Our robotics research group has people steer a virtual six-axis industrial arm on a PC screen.
We want a small six-axis model of that arm, posed by hand, that tells the PC how its joints stand.

1. Six joints in the full-size arm's order, each stopping where its joint stops: base turn ±185°; shoulder 50° back to 85° forward of upright; elbow 120° back to 155° folded, from straight; forearm roll ±350°; wrist bend ±120°; flange turn endless.
2. Reach from the upright axis to the flange: 400 to 550 mm, so that a seated user can set every joint.
3. It holds any pose when let go, plugged in or not. It carries no tool.
4. Each joint is read in steps of 0.25° or finer. A short movement by the user after plugging in is acceptable.
5. One USB cable with a type B plug carries data and supply: 5 V, 1 W.
6. The base fits on 360 x 360 mm of bare bench, without clamps or holes. The joints should move before the base lifts.
7. One person carries it between rooms: 6 kg at most.
8. It survives 20 N at the flange in any direction, and 1.2 N m of twist about the forearm, also against its stops.
9. Users must recognise the full-size arm at once: orange arm, black base, its motors and covers in their places. No wires show on the arm.
10. A failed sensor can be changed without stripping the wiring of the whole arm.
11. It is used in dry laboratories at room temperature.
12. We build ten a year, for ourselves and partner groups. Aim for €3,000 each with labour, and no money tied up in tooling.

# The design

### What a hand asks of six joints

I call the joints A1 to A6 from the base up. The upper arm is 182 mm, the forearm 193.5 mm, and the flange lies 40 mm beyond the wrist centre. The shoulder sits 57.5 mm ahead of A1. With the shoulder at its 85° limit the reach is 472 mm.

Two load cases follow. Let go, each joint must carry the arm's weight; stretched level, I estimate 0.90 N m at A2 and 0.23 N m at A3. Pushed against a stop, each must bear 20 N times its lever, and A4 the 1.2 N m of twist.

| Joint | Weight, N m | Brake at a friction of 0.3 | Holds, N m | Hand load, N m |
|---|---|---|---|---|
| A1 | none | 39 N x 13.25 mm | 0.16 | 9.5 |
| A2 | 0.90 | 150 N x 35.0 mm | 1.58 | 8.3 |
| A3 | 0.23 | 80 N x 25.7 mm | 0.62 | 4.7 |
| A4 | 0.009 | 20 N x 7.15 mm | 0.043 | 1.2 |
| A5 | 0.009 | 28 N x 6.3 mm, acetal at 0.15 | 0.026 | 0.8 |
| A6 | none | 3.9 N x 7.15 mm | 0.008 | no stop |

### Choices that set the layout

| Question | Taken | What loses, and why |
|---|---|---|
| Holding a pose | spring-loaded friction brakes | A counterweight 100 mm behind A2 needs 0.92 kg, which takes 5.5 kg to 6.4, past the 6 kg limit. Powered brakes have no power: the sensors take 0.9 of the 1 W. |
| Reading angles | incremental encoders with an index | Single-turn absolute sensors repeat after 360°; A1 travels 370° and A4 700°. |
| Standing still | steel plate, 320 x 320 x 5 mm | The same plate in aluminium saves 2.6 kg, and the base lifts first wherever suction feet don't grip (below). |
| Shells | resin prints | Moulds for 26 kinds of printed piece can't be paid off by ten sets a year. |

### A base heavier than most pulls

Lean the link arm 50° back with the forearm level. The flange is then about 110 mm above A2 and 304 mm above the bench. A2 slips at 1.58 / 0.11 = 14.4 N, which tips the base with 14.4 x 0.304 = 4.4 N m. The feet lie 148 mm from the centre, so 5.5 kg resists with about 8.0 N m. With an aluminium plate, 2.9 kg would resist with 4.2.

Weight alone fails with the arm stretched up and the flange straight above A1. A sideways push then finds no lever at the hinges and tips the base at 8.0 / 0.60 = 13 N. To stand 20 N it needs 20 x 0.60 = 12 N m, where 6 kg on 360 mm gives at most 10.6. So four Ø40 mm suction feet are screwed into the plate's corners. The two on the lifting side must add 4 N m at 296 mm, about 7 N each, or 6 kPa under each cup. Their release tabs stick out at the corners and are lifted before the device is carried.

A Ø176 mm drum on the plate houses the 90 x 60 mm board and carries the USB socket in a fitting on its side. It lifts A2 to 194 mm above the bench.

### Shoulder and elbow

Each axle is screwed to the link arm and runs in two bearings in the neighbouring housing. Friction linings lie on both sides of that housing. The axle's flange and a keyed washer squeeze them, so the clamping force never passes through the balls.

A side push of 20 N bends the A2 axle with 8.3 N m. Its bearings are 23 mm apart and see 8.3 / 0.023 = 361 N each, to be compared with the chosen supplier's static rating. Where the Ø8 shaft leaves its hub the stress is 149 MPa, or about 450 with a notch factor of 3 for the sharp step. Tempered 420 yields at 600 MPa.

The elbow's stop is a Ø4 pin 22 mm from the axis. It takes 4.67 / 0.022 = 212 N and presses on the link arm's resin with 212 / (4 x 2.1) = 25 MPa; the resin yields at 45.

The link arm is a 1.6 mm shell. With the elbow bent it is twisted by 4.7 N m. As a plain open section with about 100 mm of wall it would see 3 x 4670 / (100 x 1.6²) = 55 MPa, so a floor behind its cover keeps it closed, apart from two hand holes. Round about 850 mm² that gives 4670 / (2 x 850 x 1.5) = 2 MPa away from the holes.

### Joints that pass a full turn

A fixed stop allows less than 360°. A1 and A4 therefore have a floating ring with a flag: the moving pin carries the flag round until it meets the fixed stop. At A1 the flag presses on the foot with 340 N over 4.4 x 4 mm, or 19 MPa.

### Wrist

A4 and A6 use the same kind of brake ring. It slides on two fixed pins and is pressed against a turning steel face. A5 runs in two acetal bushes; four disc springs press a shim against the far one. A4's ball bearings, 9 mm apart, see up to 20 x 97 / 9 = 216 N; if their static rating is lower, they must be larger or further apart.

Column, wrist and flange are fixed to their shafts by screws in metal hubs, so the screws' force stays out of the resin.

### Reading angles and hiding the leads

Each encoder gives 400 pulses, or 1600 edges, a turn: 0.225°. A soft sleeve couples it straight to its axle, so it carries no arm load. The index is set near mid-range, where it comes once even in A4's ±350°.

A lead is five thin wires, Ø1.5 mm together. Four leads in a square measure 3.6 mm across and pass through a lined hole in each hinge axle, inside the large bearing. At A1, A4 and A5 the leads lie in coils that tighten and open. Plug pairs in the forearm and column part the wiring.

The dummy motors that make the arm recognisable also cover the encoders of A2 and A3 and the column's plugs.

### Pieces and processes

| Family | Material | Process and what it asks |
|---|---|---|
| Shells, dummies, guides, holders | resin | printed; bearing seats bored; bonded brass inserts for threads |
| Plate | mild steel S235 | laser-cut, countersunk, tapped, painted black |
| A2, A3 and A4 axles | stainless 420 | turned from tempered bar, flats or notch milled |
| Spindle, flange shaft, A5 pins, flange hub | stainless 303 | turned |
| Column and wrist hubs, A6 cartridge | aluminium 6061-T6 | turned, tapped |
| A4 cartridge, A5 bushes | acetal | turned |
| Linings, brake rings | phenolic laminate; felt at A1 | cut from sheet |
| Keyed washers, A1 ring | stainless 304 | laser-cut; washer slots milled |
| Brake nuts | brass C360 | turned, tapped |
| A4 stop ring | stainless spring steel 301 | laser-cut |
| A1 and A6 springs | spring steel | coiled |
| Encoder sleeves, axle sleeves, lead liner | TPU, silicone, PTFE | cut from tube |
| Circuit board | FR4 | etched and assembled |

Bearings, encoders, disc springs, connectors, screws, suction feet and the USB socket are bought.

### Building it and opening it

The wrist is built first and its two leads are drawn through the roll shaft. The roll unit goes into the forearm. The arm's harness is threaded through both hinge axles before these are screwed to the link arm; forearm and column then follow. The spindle and its leads go into the foot while this is open underneath. Drum, board, plate and suction feet come next, and the link cover and large dummies last. With a dummy off, a pin turns the brake nut between the legs of the encoder's holder.

### Check against the brief

The model has neither the absolute encoders that all joints but A2 may need nor the board's circuit; both are open below.

1. Ranges: met joint by joint, with stops from A1 to A5 at ±185°, -50° and 85°, -120° and 155°, ±350° and ±120°. With A2 far forward and the elbow folded, the wrist meets the plate or bench first.
2. Reach: met, 472 mm.
3. Holding: met by the sums above, except at A2. There it isn't shown if friction falls to 0.2 and the springs relax to 135 N: 0.95 N m against an estimated 0.90. Weight and friction must be measured, and A2 may need stronger springs. A1's keyed washer leaves 0.4° of free play; if the arm drifts in it, the washer needs a closer fit.
4. Steps: met, 0.225°. Each joint must swing past its index after plugging in. That is a short movement near mid-range, but up to 350° from A4's stops, 185° from A1's, 138° from A3's and 120° from A5's, and half a turn at A6, which misses the brief. Will the buyers leave the arm near mid-range before unplugging it? If not, A1 and A4 need multi-turn absolute encoders and A3, A5 and A6 single-turn ones, their size, price and share of the 1 W to be worked out.
5. USB: type B met. Six encoders at 30 mA take 0.9 W, which leaves 20 mA for the board; the total is to be tested, and the board's circuit, which must keep to that, and firmware are still to be designed.
6. Footprint: met, 341 mm square over the feet's tabs. Lifting: missed along a nearly straight arm, where neither hinge has a lever; I estimate that about 27 N tips it by weight alone, and 40 N with the feet holding 12 N m, still to be tested. With the arm stretched up it is missed too, at 13 N, on any bench that the suction feet don't grip. Their grip on the benches, and how far the soft cups let the base rock, are to be tested. Both misses stay open: are all the buyers' benches smooth, and how hard will users pull along the arm? The base may need more weight or width than the brief allows.
7. Mass: not shown yet. I estimate 5.5 kg, of which the plate is 4.0; the rest must be weighed, and the prints made lighter if it passes 2.0.
8. Hand loads: to be tested; the stresses above stay below yield. I expect the flange to give about 8 mm.
9. Looks: the leads run inside, and the colours are as asked. A grey plate under the drum would miss the black base, so it is painted black too. Whether users recognise the arm at once is to be tested.
10. Sensor change: met by the plug pairs and, at A1, by the plug on the board. A5 and A6 are the slow ones, since leads must be drawn through the wrist again; for A5 a bonded lead guide must also be prised off.
11. Dry rooms: met with the bearings inside the shells and no further seals. Creep of the resin round A5's springs is to be tested; a thicker shim can make up for it.
12. Cost: not costed; quotes and hours must be summed against the €3,000 before release. Printing without tools, brake parts shared between joints and, unless absolute ones are needed, one encoder type serve it.

design.py (build123d, millimetres) builds the pieces and their assembly, and ends with product, the parts list, where each made piece names the folder of its shop programs. Its other words: bodies: what moves as one, the first standing still; joins: how the copies of a body hold; joints: a tree, each at 0 in the pose drawn; stops: copies that meet at the end of a range; followers: pushed along until they touch; cables: drawn only; order: each copy with the way it comes from, and how far; show: about six seconds of the product at work; pushed: stays until it is moved on; yearly: how many are made in a year; spec: the ratings, loads, sizes and flows of such a product; drives: what moves each axis; tools: tool points with their payload. Part 1 of 4:

FILE: design.py
"""Robot input device: a six-axis model arm that is posed by hand and reports its angles over USB."""

import functools
import math

from build123d import *


# ---------------------------------------------------------------- axes and pose
SHOULDER_X, SHOULDER_Z = -57.5, 108.5  # A2 from A1, and above the lid
LINK_LENGTH = 182  # A2 to A3
FOREARM_LENGTH, FOREARM_DROP = 193.5, 5  # A3 to the wrist centre, and the A4 axis below A3
LEAN, NOSE_UP, ROLL, BEND, TWIST = 33, 4.5, -8, -9, -6  # link arm back from upright, forearm above level, A4, A5, A6
ELBOW_ANGLE = LEAN + 90 - NOSE_UP  # 0 with the forearm in line with the link arm
A1_LIMIT, A4_LIMIT, A5_LIMIT = 185, 350, 120  # each way
A2_BACK, A2_FORWARD = 50, 85  # from upright
A3_BACK, A3_FOLD = 120, 155
HAND_FORCE, HAND_TWIST = 20, 1.2  # N at the flange, which the base must stand too, and N m about A4: what the stops and axles are sized for

# ---------------------------------------------------------------- fits
GAP = 0.5  # between painted faces that move
SLIP = 0.03  # off a shaft's diameter in its bearings
TIGHT, BUSH_TIGHT = 0.06, 0.09  # off a plastic seat's diameter, for a bearing and for a turned bush: twice the sum of their tolerances
BOND, BORED_BOND = 0.2, 0.05  # play of a glued seat as printed, and as bored
RETAIN = 0.02  # play of a bearing that is set with retaining compound
PILOT = 0.5  # play of a printed spigot
RING_PLAY = 0.6  # of a floating stop ring on its hub
LEAD_IN = 0.3
CLEAR = {2: 2.4, 2.5: 2.9, 3: 3.4, 4: 4.5}  # clearance holes, by thread
SINK = {2: (4.48, 1.24), 2.5: (5.6, 1.55), 4: (8.96, 2.48)}  # ISO 10642 heads: diameter, height
INSERT_LENGTH = {2: 3, 2.5: 4, 3: 5, 4: 6}  # knurled brass inserts, bonded into the resin

# ---------------------------------------------------------------- plate and drum
PAD_D, PAD_H, PAD_AT = 40, 6, 148  # suction feet, pressed down
PAD_STUD, PAD_TAB = (4, 4.5), (8, 28, 1)  # stud: diameter, length; release tab: width, reach, thickness
PLATE, PLATE_T, PLATE_CORNER, PLATE_CHAMFER = 320, 5, 2, 0.4
DRUM_D, DRUM_H, DRUM_WALL = 176, 66.5, 2.5
RIM_D, RIM_H = 194, 9
DRUM_BOLT_CIRCLE = 165
LID_D, LID_T, LID_SKIN, LID_SPIGOT = 186, 7.5, 2.5, 2
LID_BOLT_CIRCLE, LID_BOLT_TURN, LUG_T = 154, 25, 5
PORT_Z, PORT_D, PORT_BACK, PORT_FACE = 38, 55, 79, 94  # the drum's side boss
PORT_BORE, PORT_BOLT_CIRCLE = 40, 47
COLLAR_D, COLLAR_FROM, COLLAR_TO = 61, 3.5, 14.5  # side fitting, from the boss outward
NOSE_D, NOSE_TIP_D, NOSE_TO, NOSE_BORE = 40, 38, 31, 34
PRONG_W, PRONG_H = 12, 4.5
BULKHEAD_AT, BULKHEAD_T, USB_PITCH = 26, 2.5, 26  # carries the USB type B socket, so that a plug stands 14 proud of the prongs
LEAD_HOLE_Y, LEAD_HOLE_D, LACING_EYE_D = -39, 16, 2.5  # through the lid

# ---------------------------------------------------------------- board
BOARD_L, BOARD_W, BOARD_T, BOARD_CORNER, BOARD_Y = 90, 60, 1.6, 2, 2
BOARD_HOLES, BOARD_HOLE_D = (80, 50), 3.2
STANDOFF_L = 40
PH_PITCH, PH_HOLE, PH_HEIGHT, PLUG_H = 2, 0.75, 6, 8  # JST PH headers
SOCKET_PITCH, SOCKET_ROW = 13.5, 14
LEAD_PINS, USB_PINS = 5, 4
USB_HEADER_AT, USB_SOCKET_L = (36, -4), 28

# ---------------------------------------------------------------- foot, heights above the lid
FOOT_WALL, SOLE_T = 2.5, 6
FOOT_SOLE = ((59, 34), (34.5, 63))  # the two corners of a quarter of the octagon
FOOT_TOP, FOOT_TOP_Z = ((35.5, 7.5), (11, 36.5)), 32
FOOT_BOLT, FOOT_PAD, FOOT_PAD_R = 53, 24, 7
TURRET_D, TURRET_FROM, TURRET_Z = 66, 30, 36.5
WINDOW_ACROSS, WINDOW_Z, WINDOW_BACK, WINDOW_TURN = (-3, 20), (14.5, 24), 34, 40
BOX_W, BOX_TOP, BOX_BACK = 52, 51, (83.5, 74)  # rear box; its back at the bottom and at the top
PEG_SWEEP = 51  # radius kept free for the column's peg
FOOT_SHOULDER = (80, 16.5)  # radius and height from which the top rises to the turret
NOTCH_W, NOTCH_Z = 5, (20, 24)  # the small opening in each side
PAWL_AT, PAWL_D, PAWL_T = (37.5, -45, 45), 11, 2
PAWL_BRACKET = [(36, -45), (43, -45), (51, -25), (45, -25), (36, -40)]
A1_CHAMBER_R, A1_CHAMBER_Z, A1_OUTLET_W = 22, (10, 26), 24  # where the leads wind round the spindle

# ---------------------------------------------------------------- column, heights above the lid
COLUMN_WALL = 2.2
NECK_D, NECK_Z, NECK_TOP = 73, TURRET_Z + GAP, 58.5
SET_SCREW_Z, SET_SCREW_WAY = 45, 5.2  # its height, and the hole through which it is reached
STOP_PEG_AT, STOP_PEG_D, STOP_PAD_ARC = (-45.5, 0, 42.5), 9, 60
CLIP_LUG_AT, CLIP_LUG_TURN, CLIP_LUG_SIZE = (25, 26, 62.5), 20, (7, 20)  # diameter, length
TAIL_BOSS_AT, TAIL_BOSS_D, TAIL_BOSS_Y = (44.5, 0, 102), 6.5, 26
TAIL_PIN_AT, TAIL_PIN_FLOOR, TAIL_DIMPLE_D = (73.5, 0, 102.5), 18, 2.5  # copies the end of the balancer's pin
SHOULDER_OUTLINE = [(-90.5, 109), (-88, 98.5), (-82.5, 89.5), (-73.5, 80.5), (-62, 72), (-51, 65.5), (-39, 60.5), (-22, 56), (0, 54), (17, 55.5), (25, 61),
                    (25, 70),
                    (19, 81.5), (8, 98), (-6, 114.5), (-22, 127.5), (-38.5, 136.5), (-57, 141.5), (-69, 139.5), (-79, 133.5), (-87, 123)]
SHOULDER_ROOM = [(-88, 109), (-84.5, 96.5), (-72, 82.5), (-50, 68), (-22, 58.5), (0, 56.5), (20, 60), (21.5, 71), (6, 96.5), (-8, 112.5), (-23.5, 125.5),
                 (-39.5, 134), (-57, 139), (-77, 131.5)]
CROWN_AT, CROWN_R = (-22, -36, 99.5), 160  # the highest point of the shoulder's face, and its curvature
COLUMN_BACK, COLUMN_JOINT = 26, 20  # y of the far side and of the face that meets the link arm
POCKET_RADII = (30.5, 27.5, 26.5, 26, 26, 26, 25.5, 25, 25, 26, 30.5, 35.5)  # the motor pocket's rim about A2, every 30 degrees
POCKET_FLOOR, POCKET_FLOOR_R = -14, 23.5
TAIL_OUTLINE = [(-14, 118), (-5, 113.5), (7, 110), (25, 108), (44, 107.5), (58, 108.5), (69, 110.5), (77, 108.5), (81, 101.5), (78.5, 94), (72, 87.5),
                (58, 78.5), (44, 69), (24, 57)]
TAIL_PLAN = [(-20, 25.5), (30, 25.5), (58, 23), (84, 16)]  # half widths
TAIL_ROOM, TAIL_ROOM_HALF = [(10, 62), (28, 63), (68, 89), (76, 99), (73, 106), (10, 104)], 14.5
TAIL_POCKET, TAIL_POCKET_Y = [(6, 97.5), (55, 96.5), (57.5, 90), (26, 75)], 20
DIMPLE_AT = (-56, -12, 140.5)
TROUGH_X, TROUGH_W, TROUGH_Z = (7, 60), 35, 90
TROUGH_FRONT, TROUGH_STEP_Z = -8, 103  # its shallow front part
BRACKET_Z, BRACKET_Y, BRACKET_T, BRACKET_X = 111, 24, 1.2, (7.5, 34.5)  # the cable bracket on the trough's far rim
FAR_RIM = [(-12, 118), (-4, 115.5), (7, BRACKET_Z), (35, BRACKET_Z), (50, 106.5), (50, 104), (-12, 104)]
BRACKET_TOP = [(34.5, 119.5), (31.5, 121.5), (28.5, 120), (27, 122), (20, 122), (14, 117.5)]
BRACKET_SCREW_X, BRACKET_SCREW_Y = (11, 31), 20.5
A1_DUMMY_X, TAIL_CAP_X, TAIL_CAP_Z, TAIL_CAP_D, TAIL_CAP_PEG = 26, 70, 109.5, 12, 5
KEEL_W, KEEL_FROM, KEEL_SLOPE, KEEL_L = 26, (41, 55), 44, 48.5  # the sloping hatch under the tail
HATCH_T, HATCH_SCREW_AT, HATCH_OPENING = 1.2, 36, (22, 18, 16)  # opening: length, width, middle
HATCH_STEP = 25  # its lower part is twice as thick

# ---------------------------------------------------------------- link arm: z from A2 along it, x to the rear
LINK_WALL = 1.6
LINK_FACE, LINK_BACK = 28, (58, 52)  # y of the inner face; of the back at A2 and at A3
LINK_HUB_R = (34, 26)
LINK_WAIST = [(29, 35), (24, 65), (21, 100), (20.5, 130), (23, 158)]  # half width, z
LINK_COLLAR_R, LUG_R = 35, 43
FRONT_LUG, REAR_LUG = -107, 18  # stop faces, degrees from the link's axis
BUFFER = [(-3, 146), (2, 142.5), (14, 149), (12, 156), (0, 156)]  # copies the A3 buffer
BUFFER_STUDS, BUFFER_STUD_D = [(3.5, 146), (9, 149)], 3
LEAD_LANE_Y, AXLE_BOSS = 42, (34, 10)  # where the leads run; the diameter and depth of the boss behind each axle
TRAY_W, TRAY_L, TRAY_DEPTH, TRAY_WALL = 27, 62, 4, 1.5  # a floor behind the cover keeps the section closed against twist
HAND_HOLES, HAND_HOLE_D = (75, 113.5), 16  # in that floor, each over a lacing eye
COVER_W, COVER_Z, COVER_T = 31, (54.5, 134), 2
COVER_SCREWS = [(12, 58), (12, 130.5)]
SLOT_W, SLOT_PITCH, SLOT_SHIFT = 1.5, 3.3, 0.7
SLOTS = [(-2, 79, 82), (-2, 85, 100), (-2, 104, 110), (-1, 79, 88), (-1, 92, 97), (-1, 100, 103), (0, 79, 88), (0, 92, 97), (0, 101, 110),
         (1, 79, 88), (1, 92, 97), (1, 101, 110), (2, 79, 88), (2, 92, 97), (2, 102, 110)]  # column, from z, to z

# ---------------------------------------------------------------- forearm: x from A3, negative toward the wrist
FOREARM_WALL = 1.5
FOREARM_HALF, FOREARM_JOINT = 21, 25  # y of the sides and of the face that meets the link arm
SEAM_X, CUFF_R, CUFF_END = -147, 24, -128.5
TUBE = [(-122.5, 19.5), (-102, 18.8), (-80, 18), (-55, 18.3), (-30, 19)]  # x, radius
WEB_ROWS = [(-100, 6, -20.5, 10.5), (-87, 9.5, -22.1, 12.3), (-74, 12.8, -23, 13.3), (-61, 15.6, -23.9, 14.3),
            (-48, 17.8, -25.3, 16.3), (-35, 19.5, -27, 18.8), (-22, FOREARM_HALF, -28.3, 21)]  # x, half width, bottom, top
HOUSING_ROWS = [WEB_ROWS[-1], (20, FOREARM_HALF, -29, 20.5), (32.5, 20, -29, 18.3)]
ARCH = [(-27, 19), (2.5, 27.7), (31, 22.5)]
PEG_D, PEG_Y, PEGS = 6.5, -10, [(-32, 27), (1, 25.7), (28.5, 27.5)]  # x, top
RIB_ROOT, RIB_TOP = [(-34, 4.5), (-22.5, 5), (-22.5, -18), (-30, -18)], [(-31, 3), (-24, 3.5), (-24, -15), (-27.5, -15)]
CLIP_BOSSES = (-75, -47.5)
MOTOR_PAD, MOTOR_PAD_H = [(-17.5, -19), (26.5, -19), (21, 16.5), (-23, 16.5)], 0.6  # its ends lean with the motor
PAD_RIB = [(21, 10.5), (27.5, 11.5), (27.5, 12.5), (21, 12.5)]  # runs from the pad toward the end cover
HOUSING_SEAM = (2, 0.4)  # the ridge where the housing begins: width, height
CUFF_RECESS, CUFF_SCREW_SEAT, END_SCREW_GRIP = 4.9, CUFF_R - 0.7, 2
CUFF_SCREW_X, END_SCREW_X, END_COVER_T = -135, 26.5, 1.5

# ---------------------------------------------------------------- dummy motors
DUMMY_W, DUMMY_BODY, DUMMY_CAP_W, DUMMY_L, DUMMY_WALL = 31, 22, 28, 32, 1.2
DUMMY_BOLT, DUMMY_FOOT, DUMMY_CAP_FLUTE = 13, 3, 8.4
SIGNAL_PLUG_AT, POWER_PLUG_AT = (5.5, 0, 23.5), (-5, 0, 17)
ELBOW_DUMMY_TURN = 9
SMALL_W, SMALL_L, SMALL_CAP, SMALL_PEG = 19, 35, 2.7, 8
SMALL_AT = [(-9.7, 6.3, 0), (9.7, 6.3, 180), (0, -20.3, 0)]  # y, z, turn
SMALL_PLUGS, SMALL_PLUG_D = [(-1, 14.5, 24), (3.5, 25, 34)], 3  # half-round connectors on its outer side: height, from, to

# ---------------------------------------------------------------- wrist: x from the wrist centre
SEAM_S = FOREARM_LENGTH + SEAM_X
DOME = [(24.3, 9), (25.5, 12.5), (27.5, 16), (32.2, 21.3), (39, CUFF_R)]  # x, radius
WRIST_NECK_R, KNUCKLE_R, KNUCKLE_HALF, KNUCKLE_BORE = 9, 9.5, 12, 14
DOME_SCREW_X, DOME_SCREW_WAY = 41.5, 4.2
DOME_PLUG_X, NECK_PLUG_X, TONGUE_PLUG_X = 36.5, 18.5, 11  # copies of oil plugs
BUTTRESS_T = 5  # ties the A4 stop pin to the hub and the dome's wall
LEAD_WAY = (14.6, 5, 14)  # through the neck: width, height, length
FORK_HALF = 13.3
BARREL_R, BARREL_FRONT, BARREL_BACK = 15.5, -26, -13
TONGUE_Y, TONGUE = -10, [(-25.5, 3), (-22, 8.3), (-16, 10.7), (-9, 11.9), (0, 12.8), (6, 12.1), (10.5, 9.7), (13.8, 5.4), (15, 0)]  # the near cheek: x, radius
CHEEK = [(-25, 8), (-22, 13), (-14, 15.5), (-6, 17.8), (1, 18.5), (8, 17), (14, 13.8)]  # the far cheek's upper edge
CHEEK_BACK, CHEEK_COVER_TOP, CHEEK_SCREW_Y, CHEEK_LUG = 19.5, 29, 17, 16.2
BARREL_SCREW_X, BARREL_SCREW_TURN = -19.5, 20  # two screws go into the flange cartridge
BARREL_SCREW_L, BARREL_SCREW_SEAT = 10, 14  # their heads lie flush, since the neck comes to rest just over them
ROOT_HALF, CHEEK_DOWEL, CHEEK_DOWEL_AT = 14.3, (2, 6), (-19.2, 7.5)  # two dowels locate the far cheek
MASTER_NOTCH = (1.5, 3)  # under head and flange; a pin that lies in both halves sets A6 to zero: diameter, length
CHEEK_BOLT_AT, CHEEK_BOLT_L = (-13.2, 5.5), 8  # x, z and length of the two screws under the cover
CHEEK_SPINE_W = 20  # the spine carries the A5 springs' force from the bush's boss to those screws, and is as high as the boss
CHEEK_SCREW_SEAT = CHEEK[4][1] - 0.3
FLANGE_FACE, FLANGE_SCREW_X, FLANGE_SCREW_L = -40, -35.3, 12
TOOL_CIRCLE, TOOL_RECESS = 20, 13  # ISO 9409-1-125-6-M10 to scale
FLANGE_ROOM_R, FLANGE_FLOOR = 12.2, 12.1  # the hollow that covers the A6 brake; its floor from the encoder's shoulder

# ---------------------------------------------------------------- metal hubs of column, wrist and flange
# Each takes its screw's thread and the shaft's bore, so no tightening force reaches resin or glue.
COLUMN_HUB, WRIST_HUB, FLANGE_HUB = (24, 20, 19, 4), (15, 9.5, 11, 2), (10, 5.3, 8, 1.5)  # diameter, length; across its two flats, their length
COLUMN_BOSS_D, WRIST_BOSS_D = 33, 20  # the resin round them
A4_LAND, A6_LAND = (7.2, GAP), (5.2, 0.3)  # where a hub meets its bearing's inner ring: diameter, height

# ---------------------------------------------------------------- encoders and their couplings
ENCODER_D, ENCODER_L, ENCODER_NOSE, ENCODER_THREAD = 7.2, 10, 3.5, (5, 0.5)
ENCODER_SHAFT, ENCODER_SHAFT_L, ENCODER_EXIT = 1.5, 4, 8.5
STUB_L, ENCODER_REACH = 3.5, 12  # an axle's stub; from its root to the encoder's shoulder
SLEEVE, SLEEVE_AT = (2.5, 1.3, 7), -11.5  # outside, bore, length
SLEEVE_RELIEF, SLEEVE_SEAT = (3, 4.5), (2.3, 8)  # the near pin and the flange shaft take the sleeve inside: diameter, depth
LINER, LINER_SEAT = (2.5, 2, 9.6), 2.4  # PTFE tube in the far wrist pin's reamed bore; fitted, it leaves nearly 0.4 of play round the A6 lead
HOLDER_FOOT, HOLDER_TOP, HOLDER_PILOT = 2, 1.5, 1
HOLDER_PLAY = 0.4  # lets a holder centre itself on the coupling before it is screwed down
HINGE_SPAN, SPINDLE_SPAN, ROLL_SPAN = 19, 26, 24  # between a holder's legs

# ---------------------------------------------------------------- leads
LEAD_D, USB_LEAD_D = 1.5, 3  # a lead is five twisted AWG 32 wires, each 0.55 over its insulation
LEAD_BEND, BUNDLE_BEND, USB_BEND = 4.6, 6.2, 10
LEAD_PITCH, LEAD_PASS = 1.6, 2.4  # of leads side by side; the hole for one
HINGE_LEAD_AT, PLUG_WAY = 13.2, (11.5, 15, 8.6)  # where an encoder's lead passes its holder; the slot for its plug: from, to, width
AXLE_WAY_AT, AXLE_WAY_D, AXLE_SLEEVE = 6.6, 4.9, (5, 4, 14)  # a straight hole through each hinge axle's hub, lined with silicone tube
LEAD_SOCKET, LEAD_PLUG, LEAD_PLUG_IN = (4.3, 9.5, 9.5), (3.2, 8, 4), 3  # Molex PicoBlade in-line pair: thickness, width, length
COMB_PITCH, COMB_BAR = 5.5, 2  # holds the sockets side by side
FOREARM_COMB_AT, COLUMN_COMB_Y, COMB_OPENING_Y = (26.25, -3, -12.5), 3, -9.3
THROAT, FLANK, GUIDE_PLATE = 2.4, 3.8, 1.2  # of a lead guide: the leads leave by its throat, round a flank of that radius
A1_GUIDE_D, A1_GUIDE_BACK, A1_GUIDE_Z = 21, 6.5, (12, 22)  # z: from and to of the throat
A4_GUIDE_D, A4_GUIDE_DRUM, A4_GUIDE_Z = 18, 8, (17.5, 22.3)
A1_EXIT, A4_EXIT = 19.6, 19.5  # where the first lead leaves the throat
A5_GUIDE_D, A5_GUIDE_L, A5_GUIDE_SEAT = 12, 8.3, 2  # anchors the A6 lead on the end of the far pin
A5_WAY_D, A5_WAY_TILT, A5_WAY_TURN = 2.1, 60, -75  # its channel leans out from the axis, then levels off sideways into the coil
A5_COIL_R, A5_COIL_RIM, A5_COIL_Y = 8.6, 9.5, 21.3  # the coil under the cheek's cover: radius, radius where it leaves the guide, its lower end
KNUCKLE_LEAD_Y, LEAD_DROP = 5.8, 21  # in the knuckle; below the board

# ---------------------------------------------------------------- bearings and brakes
A1_BEARING, HINGE_BEARING, HUB_BEARING = (12, 21, 5), (8, 16, 5), (20, 27, 4)  # bore, outside, width
A4_BEARING, A6_BEARING = (6, 10, 3), (4, 8, 2)
WELL, WASHER_T = 5.5, 2  # depth of a brake's well below the holder's seat
THREAD_AT, AXLE_END, A1_RISE = 3.1, 9.5, 6.5  # an axle's thread above that seat; the spindle's lies further out, beyond its coil spring
NUT_THREAD, THREAD_RELIEF = (5, 0.5), (4.3, 1.3)
NUT_D, NUT_L, NUT_RECESS = 17, 8, (8.3, 2.7)
NUT_HOLE_Z, NUT_HOLE_D, NUT_HOLE_DEPTH = 5.3, 2.5, 4  # a pin in these holes sets the nut between the holder's legs
HINGE_KEY, SPINDLE_KEY, KEY_FROM = 6, 9, 0.5 - WELL  # across the two flats that drive each washer, on a plain part of the axle
KEY_PLAY, KEY_ROOM, KEY_CORNER = 0.03, 0.3, 1.5  # across the flats, which leaves 0.7 degrees at A2 and A3 and 0.4 at A1; along the slot
A1_SEAT_Z, A1_WELL_D, A1_HUB_D, A1_HOLDER_BOLT = -2, 35, 52, 21.5
FELT = (34, 19, 2)  # outside, inside, thickness
SPINDLE_TOP, SPINDLE_COLLAR, SPINDLE_BORE = 58, (36, 38), 8
SPINDLE_WINDOW = (6, 9, 25)  # width, from, to
SPINDLE_NOTCH, A4_NOTCH, A6_NOTCH = (6, 0.7), (3.4, 0.3), (3.2, 0.4)  # for the set screws: width, depth
A1_RING, A1_FLAG, A1_RING_Z = (36.6, 28.6, 4), (8, 30), 32  # flag: width, reach
A1_PIN, A1_PIN_R, A1_PIN_DEPTH = (6, 20), 22, 15.5
HINGE_WELL_D, LINING_T = 22.4, 1.5
LARGE_DISC, ELBOW_DISC, SMALL_DISC = (56, 51, LINING_T), (37, 32.6, LINING_T), (22, 11.5, LINING_T)  # each axle's flange is as wide as its lining
AXLE_FLANGE_T, AXLE_PILOT, AXLE_HUB_L, AXLE_BOLT_CIRCLE = 3, (20, 3), 6, 26.8  # pilot: diameter, length
COUNTERSINK_D = 6.6  # the tool's room beside the hub
HINGE_BARREL_D, HINGE_WINDOW_W, HINGE_BACKING = 29, 18, 6
A2_HUB, A3_HUB = COLUMN_JOINT - POCKET_FLOOR, FOREARM_JOINT + FOREARM_HALF + MOTOR_PAD_H
A3_PIN, A3_PIN_R, A3_PIN_DEPTH = (4, 16), 22, 13
A1_SPRING, A1_COILS, A1_FREE, A1_FITTED = (16, 1.4), 2.5, 17, 9.2  # outside and wire of a coil spring of 5 N/mm, which gives 39 N
# Disc springs: outside, inside, thickness, height as sold; how many lie in series; how far each is pressed in.
HINGE_SPRING, HINGE_SPRINGS = (16, 8.2, 0.4, 0.9), 6
A2_SET, A3_SET = 0.35, 0.12  # 150 N over 2.1 of travel, and still 135 N when 0.5 is lost; 80 N over 0.7
A5_SPRING, A5_SPRINGS, A5_SET = (8, 4.2, 0.2, 0.45), 4, 0.125  # 28 N, with the fork's give included; the shim is chosen to give this
# A4 and A6 share a brake ring, which rides on two fixed pins and is pressed against a steel face that turns.
BRAKE_RING, BRAKE_EARS = (16, 12.6, LINING_T), (5.6, 11.3)  # outside, inside, thickness; the ears' width and reach
BRAKE_PIN, BRAKE_PIN_R = (2, 12), 10
BRAKE_PIN_TIGHT, BRAKE_PIN_FLOAT, BRAKE_PIN_PROUD = 0.03, 0.2, 0.5  # in the acetal cartridge; along the ring's notches; above A6's ring
A4_SPRING, A4_SPRING_SEAT = (15.6, 12.8, 0.2, 0.9), 0.5  # a wave washer as fitted, 1.9 free, which gives 20 N; the depth of its recess
A6_SPRING, A6_COILS, A6_FREE = (14.2, 0.8), 2, 10  # outside and wire of a coil spring of 0.87 N/mm, which gives 3.9 N
A4_FACE_T, A6_FACE_T = 1, 0.8  # the steel faces, on the roll shaft and on the flange's hub
CARTRIDGE_D, CARTRIDGE_L, CARTRIDGE_HUB = 40, 17, 15  # A4: lengths from the forearm's front face
CARTRIDGE_WEB, CARTRIDGE_WELL, CARTRIDGE_BORE, A4_HOLDER_BOLT = (2.4, 12.5), 29, 8.4, 12
LIGHTENING_D, LIGHTENING_R = 9, 13.8
CUFF_PLAY, CUFF_TAP = 0.07, 6
A4_RING, A4_FLAG, A4_RING_AT = (19.6, CARTRIDGE_HUB + RING_PLAY, 1.5), (1.5, 19.4), 0.5
A4_PIN, A4_PIN_R, A4_PIN_DEPTH = (1.5, 12), 18.7, 9.5  # in the wrist body
END_PIN, END_PIN_R, END_PIN_AT, END_PIN_HOLE = (1.5, 12), 16, 0.2, 11  # in the cartridge; the two pins pass each other
A4_SHAFT_FROM, A4_SHAFT_TO, A4_SHAFT_BORE, A4_BORE_TO, A4_WINDOW = -9.5, 39.5, 4, 21, (3, 16.5, 22.5)
WRIST_PIN_D, WRIST_COLLAR, BUSH_FLANGE, BUSH_RUN = 4, (9, 0.75), (16, 0.75), 3.5
NEAR_ANCHOR, SHIM = 5.5, (8, 4.06, 0.5)
FAR_BUSH_D, FAR_BUSH_FLANGE, FAR_BOSS_D = 9, 11, 15  # the far pin is fast in the knuckle and runs in this bush in the cheek
FAR_PIN_RECESS, FAR_PIN_FLOOR = 11, 1.5  # gives the A6 lead room for its bend
A6_ENCODER_X, A6_CARTRIDGE_D, A6_NOSE_D, A6_COLLAR_L = -22, 15, 12, 2.7
A6_SKIRT = (7.6, 5.5)  # round the encoder: bore and length
A6_SHAFT_L = 12

# ---------------------------------------------------------------- worked-out sizes
CUFF_BORE = CARTRIDGE_D + CUFF_PLAY
A6_LEAD_X = A6_ENCODER_X + ENCODER_EXIT
FLANGE_SCREW_SEAT = A6_BEARING[0] / 2 - A6_NOTCH[1] + FLANGE_SCREW_L
HINGE_WASHER_D = SMALL_DISC[0] - 0.5
CHEEK_DOWEL_DEPTH = CHEEK_DOWEL[1] / 2
A5_STACK = A5_SPRINGS * (A5_SPRING[3] - A5_SET)
FAR_BUSH_AT = A5_STACK + SHIM[2]  # from the far pin's flange
A5_GUIDE_AT = FAR_BUSH_AT + BUSH_RUN + GAP
FAR_PIN_L = A5_GUIDE_AT + A5_GUIDE_SEAT
BUSH_FACE = KNUCKLE_HALF + BUSH_FLANGE[1]
A5_ENCODER_Y = -BUSH_FACE + BUSH_RUN + GAP + ENCODER_NOSE
FAR_BUSH_SEAT, FAR_BUSH_END = BUSH_FACE + FAR_BUSH_AT + BUSH_FLANGE[1], BUSH_FACE + FAR_BUSH_AT + BUSH_RUN
CHEEK_SPINE = (CHEEK_SPINE_W, FAR_BUSH_END - FORK_HALF)  # width, thickness
A6_SHAFT_AT = ENCODER_NOSE + GAP  # from the encoder's shoulder
A6_CARTRIDGE_L = A6_SHAFT_AT + 2 * A6_BEARING[2] + A6_COLLAR_L
A4_SPRING_AT, A6_SPRING_AT = CARTRIDGE_WEB[1] - A4_SPRING_SEAT, A6_ENCODER_X - BARREL_FRONT
A4_FACE_AT, A6_FACE_AT = A4_SPRING_AT + A4_SPRING[3] + LINING_T, A6_CARTRIDGE_L + A6_LAND[1]
A6_FITTED = A6_FACE_AT - LINING_T - A6_SPRING_AT
A6_PIN_AT = A6_FACE_AT + BRAKE_PIN_PROUD - BRAKE_PIN[1]
BRAKE_NOTCH_W, BRAKE_NOTCH_AT = BRAKE_PIN[0] + KEY_PLAY, BRAKE_PIN_R - BRAKE_PIN_FLOAT  # the middle of its round end
A4_NOTCH_AT, A6_NOTCH_AT = DOME_SCREW_X - SEAM_S - GAP / 2, A6_ENCODER_X - FLANGE_SCREW_X
A1_RING_TRAVEL = A1_LIMIT - 180 + math.degrees(math.asin((A1_PIN[0] + A1_FLAG[0]) / 2 / A1_PIN_R))
A4_RING_TRAVEL = 180 - math.degrees(math.asin((END_PIN[0] + A4_FLAG[0]) / 2 / END_PIN_R))

UP = (Align.CENTER, Align.CENTER, Align.MIN)
FLIP, TO_VIEWER, TO_BACK, TO_REAR, TO_FRONT = Rot(180, 0, 0), Rot(90, 0, 0), Rot(-90, 0, 0), Rot(0, 90, 0), Rot(0, -90, 0)  # where a feature's z points


def round_about(radius, count, turn=0, z=0):
    return [Rot(0, 0, turn + 360 * k / count) * Pos(radius, 0, z) for k in range(count)]


def corners(x, y, z=0):
    return [Pos(sx * x, sy * y, z) for sx, sy in ((1, 1), (-1, 1), (-1, -1), (1, -1))]


# ---------------------------------------------------------------- places within the pieces; z points out of each face
PADS = round_about(PAD_AT * math.sqrt(2), 4, 45)  # x toward the plate's corners
PLATE_BOLTS = [p * FLIP for p in round_about(DRUM_BOLT_CIRCLE / 2, 4, 45)]
LID_BOLTS = [p * FLIP for p in round_about(LID_BOLT_CIRCLE / 2, 4, LID_BOLT_TURN, -LID_T - LID_SPIGOT)]
FOOT_BOLTS = corners(FOOT_BOLT, FOOT_BOLT)
PORT = Pos(PORT_FACE, 0, PORT_Z) * TO_REAR
PORT_BOLTS = [p * FLIP for p in round_about(PORT_BOLT_CIRCLE / 2, 3)]
USB_BOLTS = round_about(USB_PITCH / 2, 2, 90)
BOARD_BOLTS = corners(BOARD_HOLES[0] / 2, BOARD_HOLES[1] / 2)
STANDOFFS = [Pos(0, BOARD_Y, -LID_T) * FLIP * p for p in BOARD_BOLTS]
SOCKETS = [((k - 2.5) * SOCKET_PITCH, SOCKET_ROW) for k in range(6)]
A1_SEAT = Pos(0, 0, A1_SEAT_Z) * FLIP
A1_HOLDER_BOLTS = round_about(A1_HOLDER_BOLT, 2)
PAWL = Pos(PAWL_AT) * TO_VIEWER
A2_SEAT = Pos(SHOULDER_X, POCKET_FLOOR, SHOULDER_Z) * TO_VIEWER
A3_SEAT = Pos(0, FOREARM_JOINT - A3_HUB, 0) * TO_VIEWER * Rot(0, 0, ELBOW_DUMMY_TURN)
HOLDER_BOLTS, DUMMY_BOLTS = corners(DUMMY_BOLT, DUMMY_BOLT)[::2], corners(DUMMY_BOLT, DUMMY_BOLT)[1::2]
A1_DUMMY = Pos(A1_DUMMY_X, 0, TROUGH_Z) * Rot(0, 0, 90)
BRACKET_SCREWS = [Pos(x, BRACKET_SCREW_Y, BRACKET_Z) for x in BRACKET_SCREW_X]
COLUMN_COMB, FOREARM_COMB = Pos(A1_DUMMY_X, COLUMN_COMB_Y, TROUGH_Z), Pos(FOREARM_COMB_AT) * FLIP * Rot(0, 0, 90)
HATCH = Pos(KEEL_FROM[0], 0, KEEL_FROM[1]) * Rot(0, -KEEL_SLOPE, 0) * FLIP
COLUMN_SET_SCREW = Pos(0, 0, SET_SCREW_Z) * TO_VIEWER
A2_AXLE = Pos(0, COLUMN_JOINT + GAP, 0) * TO_VIEWER
A3_AXLE = Pos(0, FOREARM_JOINT + GAP, LINK_LENGTH) * TO_VIEWER * Rot(0, 0, 270)  # its way for the leads lies toward A2
AXLE_BOLTS, AXLE_WAY = round_about(AXLE_BOLT_CIRCLE / 2, 4, 45), Pos(AXLE_WAY_AT, 0, 0)
NUT_SCREW, *NUT_HOLES = (p * TO_REAR for p in round_about(0, 6, 0, NUT_HOLE_Z))
COVER = Pos(0, LINK_FACE + COVER_T, 0) * TO_VIEWER
CUFF = Pos(SEAM_X + GAP / 2, 0, -FOREARM_DROP) * TO_REAR  # x down, y away from the viewer
CUFF_SCREWS = [Pos(0, 0, CUFF_SCREW_X - SEAM_X - GAP / 2) * turn for turn in (TO_VIEWER, TO_BACK)]
A4_HOLDER = Pos(0, 0, CARTRIDGE_WEB[1])
A4_HOLDER_BOLTS = round_about(A4_HOLDER_BOLT, 2)
LIGHTENING_HOLES = round_about(LIGHTENING_R, 4, 45, CARTRIDGE_WEB[0])
A3_PIN_SEAT = Pos(A3_PIN_R, FOREARM_JOINT, 0) * TO_BACK
END_COVER = Pos(HOUSING_ROWS[-1][0], 0, 0) * TO_REAR * Rot(0, 0, 90)  # x across, y up
END_SCREWS = [Pos(END_SCREW_X, 0, HOUSING_ROWS[1][2] + 0.5) * FLIP, Pos(END_SCREW_X, -3, HOUSING_ROWS[1][3] - 2)]
DOME_SCREW = Pos(DOME_SCREW_X, 0, 0) * TO_VIEWER
A6_SEAT = Pos(A6_ENCODER_X, 0, 0) * TO_FRONT
BARREL_SCREWS = [Pos(BARREL_SCREW_X, 0, 0) * Rot(turn, 0, 0) for turn in (BARREL_SCREW_TURN, 180 - BARREL_SCREW_TURN)]
CHEEK_SCREWS = [Pos(CHEEK[4][0], CHEEK_SCREW_Y, 0) * turn for turn in (Rot(0, 0, 0), FLIP)]
CHEEK_BOLTS, CHEEK_DOWELS = ([Pos(x, FORK_HALF, way * z) * TO_BACK for way in (1, -1)] for x, z in (CHEEK_BOLT_AT, CHEEK_DOWEL_AT))
FLANGE_SCREW = Pos(0, 0, A6_NOTCH_AT) * TO_VIEWER
COLUMN_HUB_SEAT, WRIST_HUB_SEAT, FLANGE_HUB_SEAT = Pos(0, 0, SPINDLE_COLLAR[1]), Pos(SEAM_S + GAP / 2, 0, 0) * TO_FRONT, Pos(0, 0, A6_CARTRIDGE_L)  # z points in
COLUMN_HUB_SCREW, WRIST_HUB_SCREW, FLANGE_HUB_SCREW = (Pos(0, 0, z) * TO_VIEWER for z in (SET_SCREW_Z - SPINDLE_COLLAR[1], -A4_NOTCH_AT, A6_NOTCH_AT - A6_CARTRIDGE_L))
CARTRIDGE_SCREWS = [A6_SEAT.inverse() * p for p in BARREL_SCREWS]
BRAKE_PINS = round_about(BRAKE_PIN_R, 2, 90)
SMALL_DUMMIES = [Pos(y, z) * Rot(0, 0, turn) for y, z, turn in SMALL_AT]


# ================================================================ sketches and features that many pieces share
def side(y):
    """The side view's plane at that depth; it looks toward the viewer."""
    return Plane.XZ.offset(-y)


def polygon(points, plane=Plane.XY, radius=0):
    with BuildSketch(plane) as sketch:
        with BuildLine():
            Polyline(*points, close=True)
        make_face()
        if radius:
            fillet(sketch.vertices(), radius)
    return sketch.sketch


def curve(points, plane=Plane.XY, closed=True):
    """A smooth outline; an open one is shut by a straight line."""
    with BuildSketch(plane) as sketch:
        with BuildLine():
            Spline(*points, periodic=closed)
            if not closed:
                Line(points[-1], points[0])
        make_face()
    return sketch.sketch


def octagon(width, cut, z=0):
    a, b = width / 2, width / 2 - cut
    return quartered(((a, b), (b, a)), z)


def quartered(quarter, z):
    half = [*quarter, *((-x, y) for x, y in reversed(quarter))]
    return polygon([*half, *((-x, -y) for x, y in half)], Plane.XY.offset(z))


def spin(profile, place=Location(), mode=Mode.ADD):
    """Revolves (radius, z) corners about the z of place."""
    revolve(polygon(profile, Plane(place * Plane.XZ.location)), Axis(place), mode=mode)


def spin_at(places, profile, mode=Mode.SUBTRACT):
    """The same revolved feature at each place."""
    tool = revolve(polygon(profile, Plane.XZ), Axis.Z, mode=Mode.PRIVATE)
    with Locations(*places):
        add(tool, mode=mode)


def post(places, d, start, end, mode=Mode.ADD):
    """A cylinder along the z of each place."""
    with Locations(*(p * Pos(0, 0, (start + end) / 2) for p in places)):
        Cylinder(d / 2, abs(end - start), mode=mode)


def hole(places, d, start, end):
    post(places, d, start, end, Mode.SUBTRACT)


def block(x, y, z, place=Location(), mode=Mode.ADD):
    with Locations(place * Pos(sum(x) / 2, sum(y) / 2, sum(z) / 2)):
        Box(abs(x[1] - x[0]), abs(y[1] - y[0]), abs(z[1] - z[0]), mode=mode)


def seat(places, d, depth):
    """A blind hole with a lead-in."""
    spin_at(places, [(0, -depth), (d / 2, -depth), (d / 2, -LEAD_IN), (d / 2 + LEAD_IN, 0), (0, 0)])


def insert_seats(places, thread, room=2.0):
    """A bonded insert's seat, with room below it for the screw's tip."""
    r, tip, depth = (thread + 1 + BOND) / 2, CLEAR[thread] / 2, INSERT_LENGTH[thread]
    spin_at(places, [(0, -depth - room), (tip, -depth - room), (tip, -depth), (r, -depth), (r, -LEAD_IN), (r + LEAD_IN, 0), (0, 0)])


def hub_seat(place, hub, mouth):
    """A bored seat from mouth to the hub's shoulders, and behind it the pocket that keys the hub by its flats."""
    d, length, across, flats = hub
    seat([place * Pos(0, 0, mouth) * FLIP], d + BORED_BOND, length - flats - mouth)
    with BuildSketch(Plane(place).offset(length - flats)) as pocket:
        Circle((d + BOND) / 2)
        Rectangle(across + BOND, 2 * d, mode=Mode.INTERSECT)
    extrude(pocket.sketch, flats + BOND, mode=Mode.SUBTRACT)


def sunk_holes(places, thread, depth):
    head, r = SINK[thread][0] / 2, CLEAR[thread] / 2
    spin_at(places, [(0, 0), (head, 0), (r, r - head), (r, -depth), (0, -depth)])


def arc_slot(place, radius, pin, start, end, depth):
    """An arc in which a pin runs from start to end, in degrees."""
    play = 0.3
    spare = math.degrees(play / radius)
    with BuildSketch(Plane(place)) as sketch:
        with BuildLine():
            arc = CenterArc((0, 0), radius, start + spare, end - start - 2 * spare)
        SlotArc(arc, pin + 2 * play)
    extrude(sketch.sketch, -depth, mode=Mode.SUBTRACT)


def ring(outside, inside, thickness):
    with BuildPart() as part:
        with BuildSketch():
            Circle(outside / 2)
            Circle(inside / 2, mode=Mode.SUBTRACT)
        extrude(amount=thickness)
    return part.part


def hinge_barrel(place, hub, lining, mode):
    """The bosses round an A2 or A3 bore, left standing in a housing's room."""
    post([place], HINGE_BARREL_D, -hub, 0, mode)
    post([place], lining[0] + 8, -hub, HINGE_BACKING - hub, mode)
    post([place * p for p in HOLDER_BOLTS + DUMMY_BOLTS], 7, -6.5, 0, mode)


def hinge_bore(place, hub, lining):
    """Well, bearing seats, lead chamber and lining seat of A2 or A3; the chamber opens toward x."""
    well, small, large, disc = HINGE_WELL_D / 2, (HINGE_BEARING[1] - TIGHT) / 2, (HUB_BEARING[1] - TIGHT) / 2, lining[0] / 2 + 0.3
    near, floor = -WELL - HINGE_BEARING[2], LINING_T - GAP - hub
    far, roof, (inner, outer, width) = floor + HUB_BEARING[2], near - 1.5, PLUG_WAY
    spin([(0, 0), (well + LEAD_IN, 0), (well, -LEAD_IN), (well, -WELL), (small + LEAD_IN, -WELL), (small, -WELL - LEAD_IN), (small, near), (small - 1.2, near),
          (small - 1.2, roof), (large - 1.2, roof), (large - 1.2, far), (large, far), (large, floor + LEAD_IN), (large + LEAD_IN, floor), (disc, floor),
          (disc, -hub), (0, -hub)], place, Mode.SUBTRACT)
    across = (-HINGE_WINDOW_W / 2, HINGE_WINDOW_W / 2)
    block((0, outer), across, (HINGE_BACKING - hub + 0.5, roof), place, Mode.SUBTRACT)
    block((inner, outer), across, (roof, -WELL - 1), place, Mode.SUBTRACT)
    block((inner, outer), (-width / 2, width / 2), (roof, 0), place, Mode.SUBTRACT)
    block((0, outer), (-width / 2, width / 2), (-WELL, 0), place, Mode.SUBTRACT)
    insert_seats([place * p for p in HOLDER_BOLTS + DUMMY_BOLTS], 2)


def comb_places(place, count):
    return [place * Pos((k - (count - 1) / 2) * COMB_PITCH, 0, 0) for k in range(count)]


def comb(place, count):
    """A bar with fins, between which the in-line sockets lie; z points out of their mouths."""
    thickness, width, length = LEAD_SOCKET
    half, slot = count * COMB_PITCH / 2 + 0.5, (thickness + BOND) / 2
    block((-half, half), (-width / 4, width / 2 + COMB_BAR), (-length, 0), place)
    for socket in comb_places(place, count):
        block((-slot, slot), (-width / 2, width / 2), (-length, 0), socket, Mode.SUBTRACT)


# ================================================================ base
def make_plate():
    with BuildPart() as plate:
        with BuildSketch():
            RectangleRounded(PLATE, PLATE, PLATE_CORNER)
        extrude(amount=PLATE_T)
        chamfer(plate.edges().filter_by(Axis.Z, reverse=True), PLATE_CHAMFER)
        sunk_holes(PLATE_BOLTS, 4, PLATE_T)
        hole(PADS, PAD_STUD[0], 0, PLATE_T)
    return plate.part


def make_drum():
    r, rim, inner = DRUM_D / 2, RIM_D / 2, DRUM_D / 2 - DRUM_WALL
    lugs = [Pos(0, 0, DRUM_H + LID_T) * p for p in LID_BOLTS]
    with BuildPart() as drum:
        spin([(inner, 0), (rim, 0), (rim, RIM_H - 1), (rim - 1, RIM_H), (r + 1.5, RIM_H), (r, RIM_H + 1.5), (r, DRUM_H), (inner + 0.5, DRUM_H),
              (inner, DRUM_H - 0.5)])
        spin([(r + 1, 0), (rim - 3, 0), (rim - 3, RIM_H - 3), (r + 1, RIM_H - 3)], mode=Mode.SUBTRACT)
        post(PLATE_BOLTS, 10, -RIM_H, 0)
        for k in range(4):  # lugs for the lid
            block((LID_BOLT_CIRCLE / 2 - 5, inner + 1), (-6, 6), (DRUM_H - LID_SPIGOT - LUG_T, DRUM_H - LID_SPIGOT), Rot(0, 0, LID_BOLT_TURN + 90 * k))
        post([PORT], PORT_D, PORT_BACK - PORT_FACE, 0)
        post([Pos(0, 0, DRUM_H)], 2 * inner, -LID_SPIGOT, 0, Mode.SUBTRACT)
        seat([PORT], PORT_BORE, 20)
        hole([PORT * p for p in PORT_BOLTS], CLEAR[3], 0, PORT_FACE - PORT_BACK)
        hole(lugs, CLEAR[3], 0, LUG_T)
        insert_seats(PLATE_BOLTS, 4)
    return drum.part


def make_lid():
    r, spigot = LID_D / 2, (DRUM_D - PILOT) / 2 - DRUM_WALL
    with BuildPart() as lid:
        spin([(0, 0), (r - 0.7, 0), (r, -0.7), (r, -LID_T), (spigot, -LID_T), (spigot, 0.5 - LID_T - LID_SPIGOT), (spigot - 0.5, -LID_T - LID_SPIGOT),
              (spigot - 2.5, -LID_T - LID_SPIGOT), (spigot - 2.5, -LID_SKIN), (0, -LID_SKIN)])
        for k in range(4):  # ribs and bosses
            block((-spigot + 1, spigot - 1), (-1.2, 1.2), (-LID_T, -1), Rot(0, 0, 45 * k))
        post([Location()], A1_HUB_D + 6, -LID_T, -1)
        post(FOOT_BOLTS, 11, -LID_T - 1, -1)
        post(LID_BOLTS, 9, 1 - LID_T - LID_SPIGOT, 0)
        post(STANDOFFS, 9, 1 - LID_T, 0)
        seat([Location()], A1_HUB_D + PILOT, LID_T)
        seat([Pos(0, LEAD_HOLE_Y, 0)], LEAD_HOLE_D, LID_T)
        hole([Pos(0, LEAD_HOLE_Y - LEAD_HOLE_D / 2 - 4, -LID_SKIN - 2) * TO_REAR], LACING_EYE_D, -2, 2)
        insert_seats(FOOT_BOLTS, 4, 3)
        insert_seats(LID_BOLTS, 3)
        insert_seats(STANDOFFS, 3, 1.5)
    return lid.part


def make_side_fitting():
    collar, spigot, bore = COLLAR_D / 2, (PORT_BORE - PILOT) / 2, PORT_BORE / 2 - 2
    front = BULKHEAD_AT + BULKHEAD_T
    with BuildPart() as fitting:
        spin([(bore, -3), (spigot - 0.5, -3), (spigot, -2.5), (spigot, 0), (PORT_D / 2 + 1, 0), (PORT_D / 2 + 1, 2), (PORT_D / 2, 2.5),
              (PORT_D / 2, COLLAR_FROM), (collar - 1, COLLAR_FROM), (collar, COLLAR_FROM + 1), (collar, COLLAR_TO - 4), (collar - 1.5, COLLAR_TO - 1.5),
              (collar - 5, COLLAR_TO), (NOSE_D / 2, COLLAR_TO), (NOSE_TIP_D / 2, NOSE_TO + PRONG_H), (NOSE_BORE / 2, NOSE_TO + PRONG_H), (NOSE_BORE / 2, front),
              (0, front), (0, BULKHEAD_AT), (bore - 0.7, BULKHEAD_AT), (bore, COLLAR_TO)])
        for place in corners(PRONG_W / 2 + 10, PRONG_W / 2 + 10):
            block((-10, 10), (-10, 10), (NOSE_TO, NOSE_TO + PRONG_H), place, Mode.SUBTRACT)
        block((-6.5, 6.5), (-7, 7), (BULKHEAD_AT, front), mode=Mode.SUBTRACT)  # passes a USB type B plug
        hole(USB_BOLTS, CLEAR[3], BULKHEAD_AT, front)
        insert_seats(PORT_BOLTS, 3)
    return fitting.part

def foot_slopes(inset):
    return [quartered([(x - inset, y - inset / 2) if x > y else (x - inset / 2, y - inset) for x, y in quarter], z) for quarter,
            z in ((FOOT_SOLE, SOLE_T), (FOOT_TOP, FOOT_TOP_Z))]


def foot_windows(wall):
    (left, right), (low, high) = ((a - wall, b + wall) for a, b in (WINDOW_ACROSS, WINDOW_Z))
    for turn in (0, 180):
        for way in (1, -1):
            plane = Plane(Rot(0, 0, turn + way * WINDOW_TURN) * Plane.YZ.offset(WINDOW_BACK - wall).location)
            outline = [(way * left, low), (way * right, low), (way * right, high), (way * left, high)]
            extrude(polygon(outline, plane, 1.5 + wall), 25, dir=plane.z_dir, mode=Mode.SUBTRACT)


def rear_box(wall):
    with BuildPart() as box:
        outline = [(20, SOLE_T + wall), (BOX_BACK[0] - wall, SOLE_T + wall), (BOX_BACK[1] - wall, BOX_TOP - wall), (20, BOX_TOP - wall)]
        extrude(polygon(outline, side(0)), BOX_W / 2 - wall, both=True)
        if not wall:
            fillet(box.edges().filter_by(lambda e: e.center().X > 21 and e.center().Z > SOLE_T + 1), 1)
        hole([Location()], 2 * (PEG_SWEEP + wall), SOLE_T + 3.5 * wall, BOX_TOP)
    return box.part


def make_foot():
    r, seat_r, low = TURRET_D / 2, (A1_BEARING[1] - TIGHT) / 2, A1_SEAT_Z + WELL
    top, hub, pocket, (sx, sy), (fx, fy) = SPINDLE_COLLAR[0], (A1_RING[1] - RING_PLAY) / 2, A1_PIN_R + A1_PIN[0] / 2 + 0.6, *FOOT_SOLE
    tower, (floor, roof) = 2 * (A1_CHAMBER_R + FOOT_WALL), A1_CHAMBER_Z
    with BuildPart() as room:
        loft(foot_slopes(1.4 * FOOT_WALL), ruled=True)
        extrude(foot_slopes(1.4 * FOOT_WALL)[0], SOLE_T, dir=(0, 0, -1))
        block((-70, 70), (-70, 70), (WINDOW_Z[1] + 1, 40), mode=Mode.SUBTRACT)
        add(rear_box(2))
        foot_windows(1.5)
        post([Location()], A1_HUB_D, 0, low + 2, Mode.SUBTRACT)
        post([Location()], tower, 0, TURRET_FROM, Mode.SUBTRACT)
    with BuildPart() as foot:
        loft(foot_slopes(0), ruled=True)
        spin([(0, 0), (FOOT_SHOULDER[0], 0), FOOT_SHOULDER, (r, TURRET_FROM), (0, TURRET_FROM)], mode=Mode.INTERSECT)
        post([Location()], TURRET_D, TURRET_FROM - 1, TURRET_Z)
        add(rear_box(0))
        foot_windows(0)
        extrude(quartered([(sx, sy), (FOOT_BOLT + 8, FOOT_BOLT), (FOOT_BOLT, fy), (fx, fy)], 0), SOLE_T, dir=(0, 0, 1))
        with BuildSketch():
            with Locations(*FOOT_BOLTS):
                RectangleRounded(FOOT_PAD, FOOT_PAD, FOOT_PAD_R)
        extrude(amount=SOLE_T)
        post([PAWL], PAWL_D, -5, 0)
        extrude(polygon(PAWL_BRACKET, Plane.XY.offset(PAWL_AT[2] - 5)), 8, dir=(0, 0, 1))
        add(room.part, mode=Mode.SUBTRACT)
        spin([(0, 0), (0, A1_SEAT_Z), (A1_HUB_D / 2 - 0.5, A1_SEAT_Z), (A1_HUB_D / 2, A1_SEAT_Z + 0.5), (A1_HUB_D / 2, 0)])
        block((-NOTCH_W / 2, NOTCH_W / 2), (-fy, fy), NOTCH_Z, mode=Mode.SUBTRACT)
        post([Location()], tower, NOTCH_Z[0] - 1, NOTCH_Z[1] + 1)
        # well, bearing seats and lead chamber of A1
        spin([(0, A1_SEAT_Z), (A1_WELL_D / 2 + LEAD_IN, A1_SEAT_Z), (A1_WELL_D / 2, A1_SEAT_Z + LEAD_IN), (A1_WELL_D / 2, low), (seat_r + LEAD_IN, low),
              (seat_r, low + LEAD_IN), (seat_r, low + A1_BEARING[2]), (9, low + A1_BEARING[2]), (9, floor), (A1_CHAMBER_R, floor), (A1_CHAMBER_R, roof),
              (9, roof + 2), (9, top - A1_BEARING[2]), (seat_r, top - A1_BEARING[2]), (seat_r, top - LEAD_IN), (seat_r + LEAD_IN, top), (hub - LEAD_IN, top),
              (hub, top - LEAD_IN), (hub, A1_RING_Z), (pocket, A1_RING_Z), (pocket, TURRET_Z), (0, TURRET_Z)], mode=Mode.SUBTRACT)
        block((-A1_OUTLET_W / 2, A1_OUTLET_W / 2), (-tower / 2 - 1, 0), (floor, roof - 2), mode=Mode.SUBTRACT)
        with BuildSketch(Plane.XY.offset(A1_RING_Z)):  # the notch in which the ring's flag swings; its ends are the stops of A1
            flanks = [(Rot(0, 0, way * A1_RING_TRAVEL) * Pos(-x, -way * A1_FLAG[0] / 2)).position for way,
                      x in ((1, pocket - 4), (1, 2 * r), (-1, 2 * r), (-1, pocket - 4))]
            add(polygon(flanks))
            Circle(A1_FLAG[1] + 0.9, mode=Mode.INTERSECT)
        extrude(amount=TURRET_Z - A1_RING_Z, dir=(0, 0, 1), mode=Mode.SUBTRACT)
        hole(FOOT_BOLTS, CLEAR[4], 0, SOLE_T)
        insert_seats([A1_SEAT * p for p in A1_HOLDER_BOLTS], 2)
        seat([PAWL], 4 + BOND, INSERT_LENGTH[3])
    return foot.part


def make_pawl():
    """Copies the trailing stop of the full-size arm."""
    with BuildPart() as pawl:
        with BuildSketch():
            Circle(PAWL_D / 2)
            with Locations((-1.5, 6)):
                RectangleRounded(6, 12, 2)
            Circle(CLEAR[3] / 2, mode=Mode.SUBTRACT)
        extrude(amount=PAWL_T)
    return pawl.part


# ================================================================ column
def crowned(outline, wall):
    with BuildPart() as shoulder:
        extrude(curve(outline, side(COLUMN_BACK - wall)), 70, dir=(0, -1, 0))
        with Locations(Pos(CROWN_AT) * Pos(0, CROWN_R, 0) * Rot(0, 0, 90)):
            Sphere(CROWN_R - wall, mode=Mode.INTERSECT)
        if not wall:
            fillet(shoulder.faces().filter_by(GeomType.SPHERE).edges(), 3.5)
            fillet(shoulder.faces().filter_by(GeomType.PLANE).edges(), 1.5)
    return shoulder.part


def motor_pocket(wall):
    def rim(radii, y):
        return curve([(SHOULDER_X + (r + wall) * math.cos(k * math.pi / 6), SHOULDER_Z + (r + wall) * math.sin(k * math.pi / 6)) for k, r in enumerate(radii)],
                     side(y))
    with BuildPart() as pocket:
        loft([rim([POCKET_FLOOR_R] * 12, POCKET_FLOOR + wall), rim(POCKET_RADII, CROWN_AT[1] - 0.5)], ruled=True)
    return pocket.part


def trough(wall):
    half = TROUGH_W / 2 + wall
    with BuildPart() as pit:
        extrude(polygon([(TROUGH_X[0] - wall, -half), (TROUGH_X[1] - 12, -half), (TROUGH_X[1] + wall, 6 - half), (TROUGH_X[1] + wall, half - 6),
                         (TROUGH_X[1] - 12, half), (TROUGH_X[0] - wall, half)],
                        Plane.XY.offset(TROUGH_Z - wall), 4), 40, dir=(0, 0, 1))
        extrude(polygon([(TROUGH_FRONT - wall, -half), (A1_DUMMY_X, -half), (A1_DUMMY_X, half), (TROUGH_FRONT - wall, half)],
                        Plane.XY.offset(TROUGH_STEP_Z - wall), 4), 25, dir=(0, 0, 1))
    return pit.part
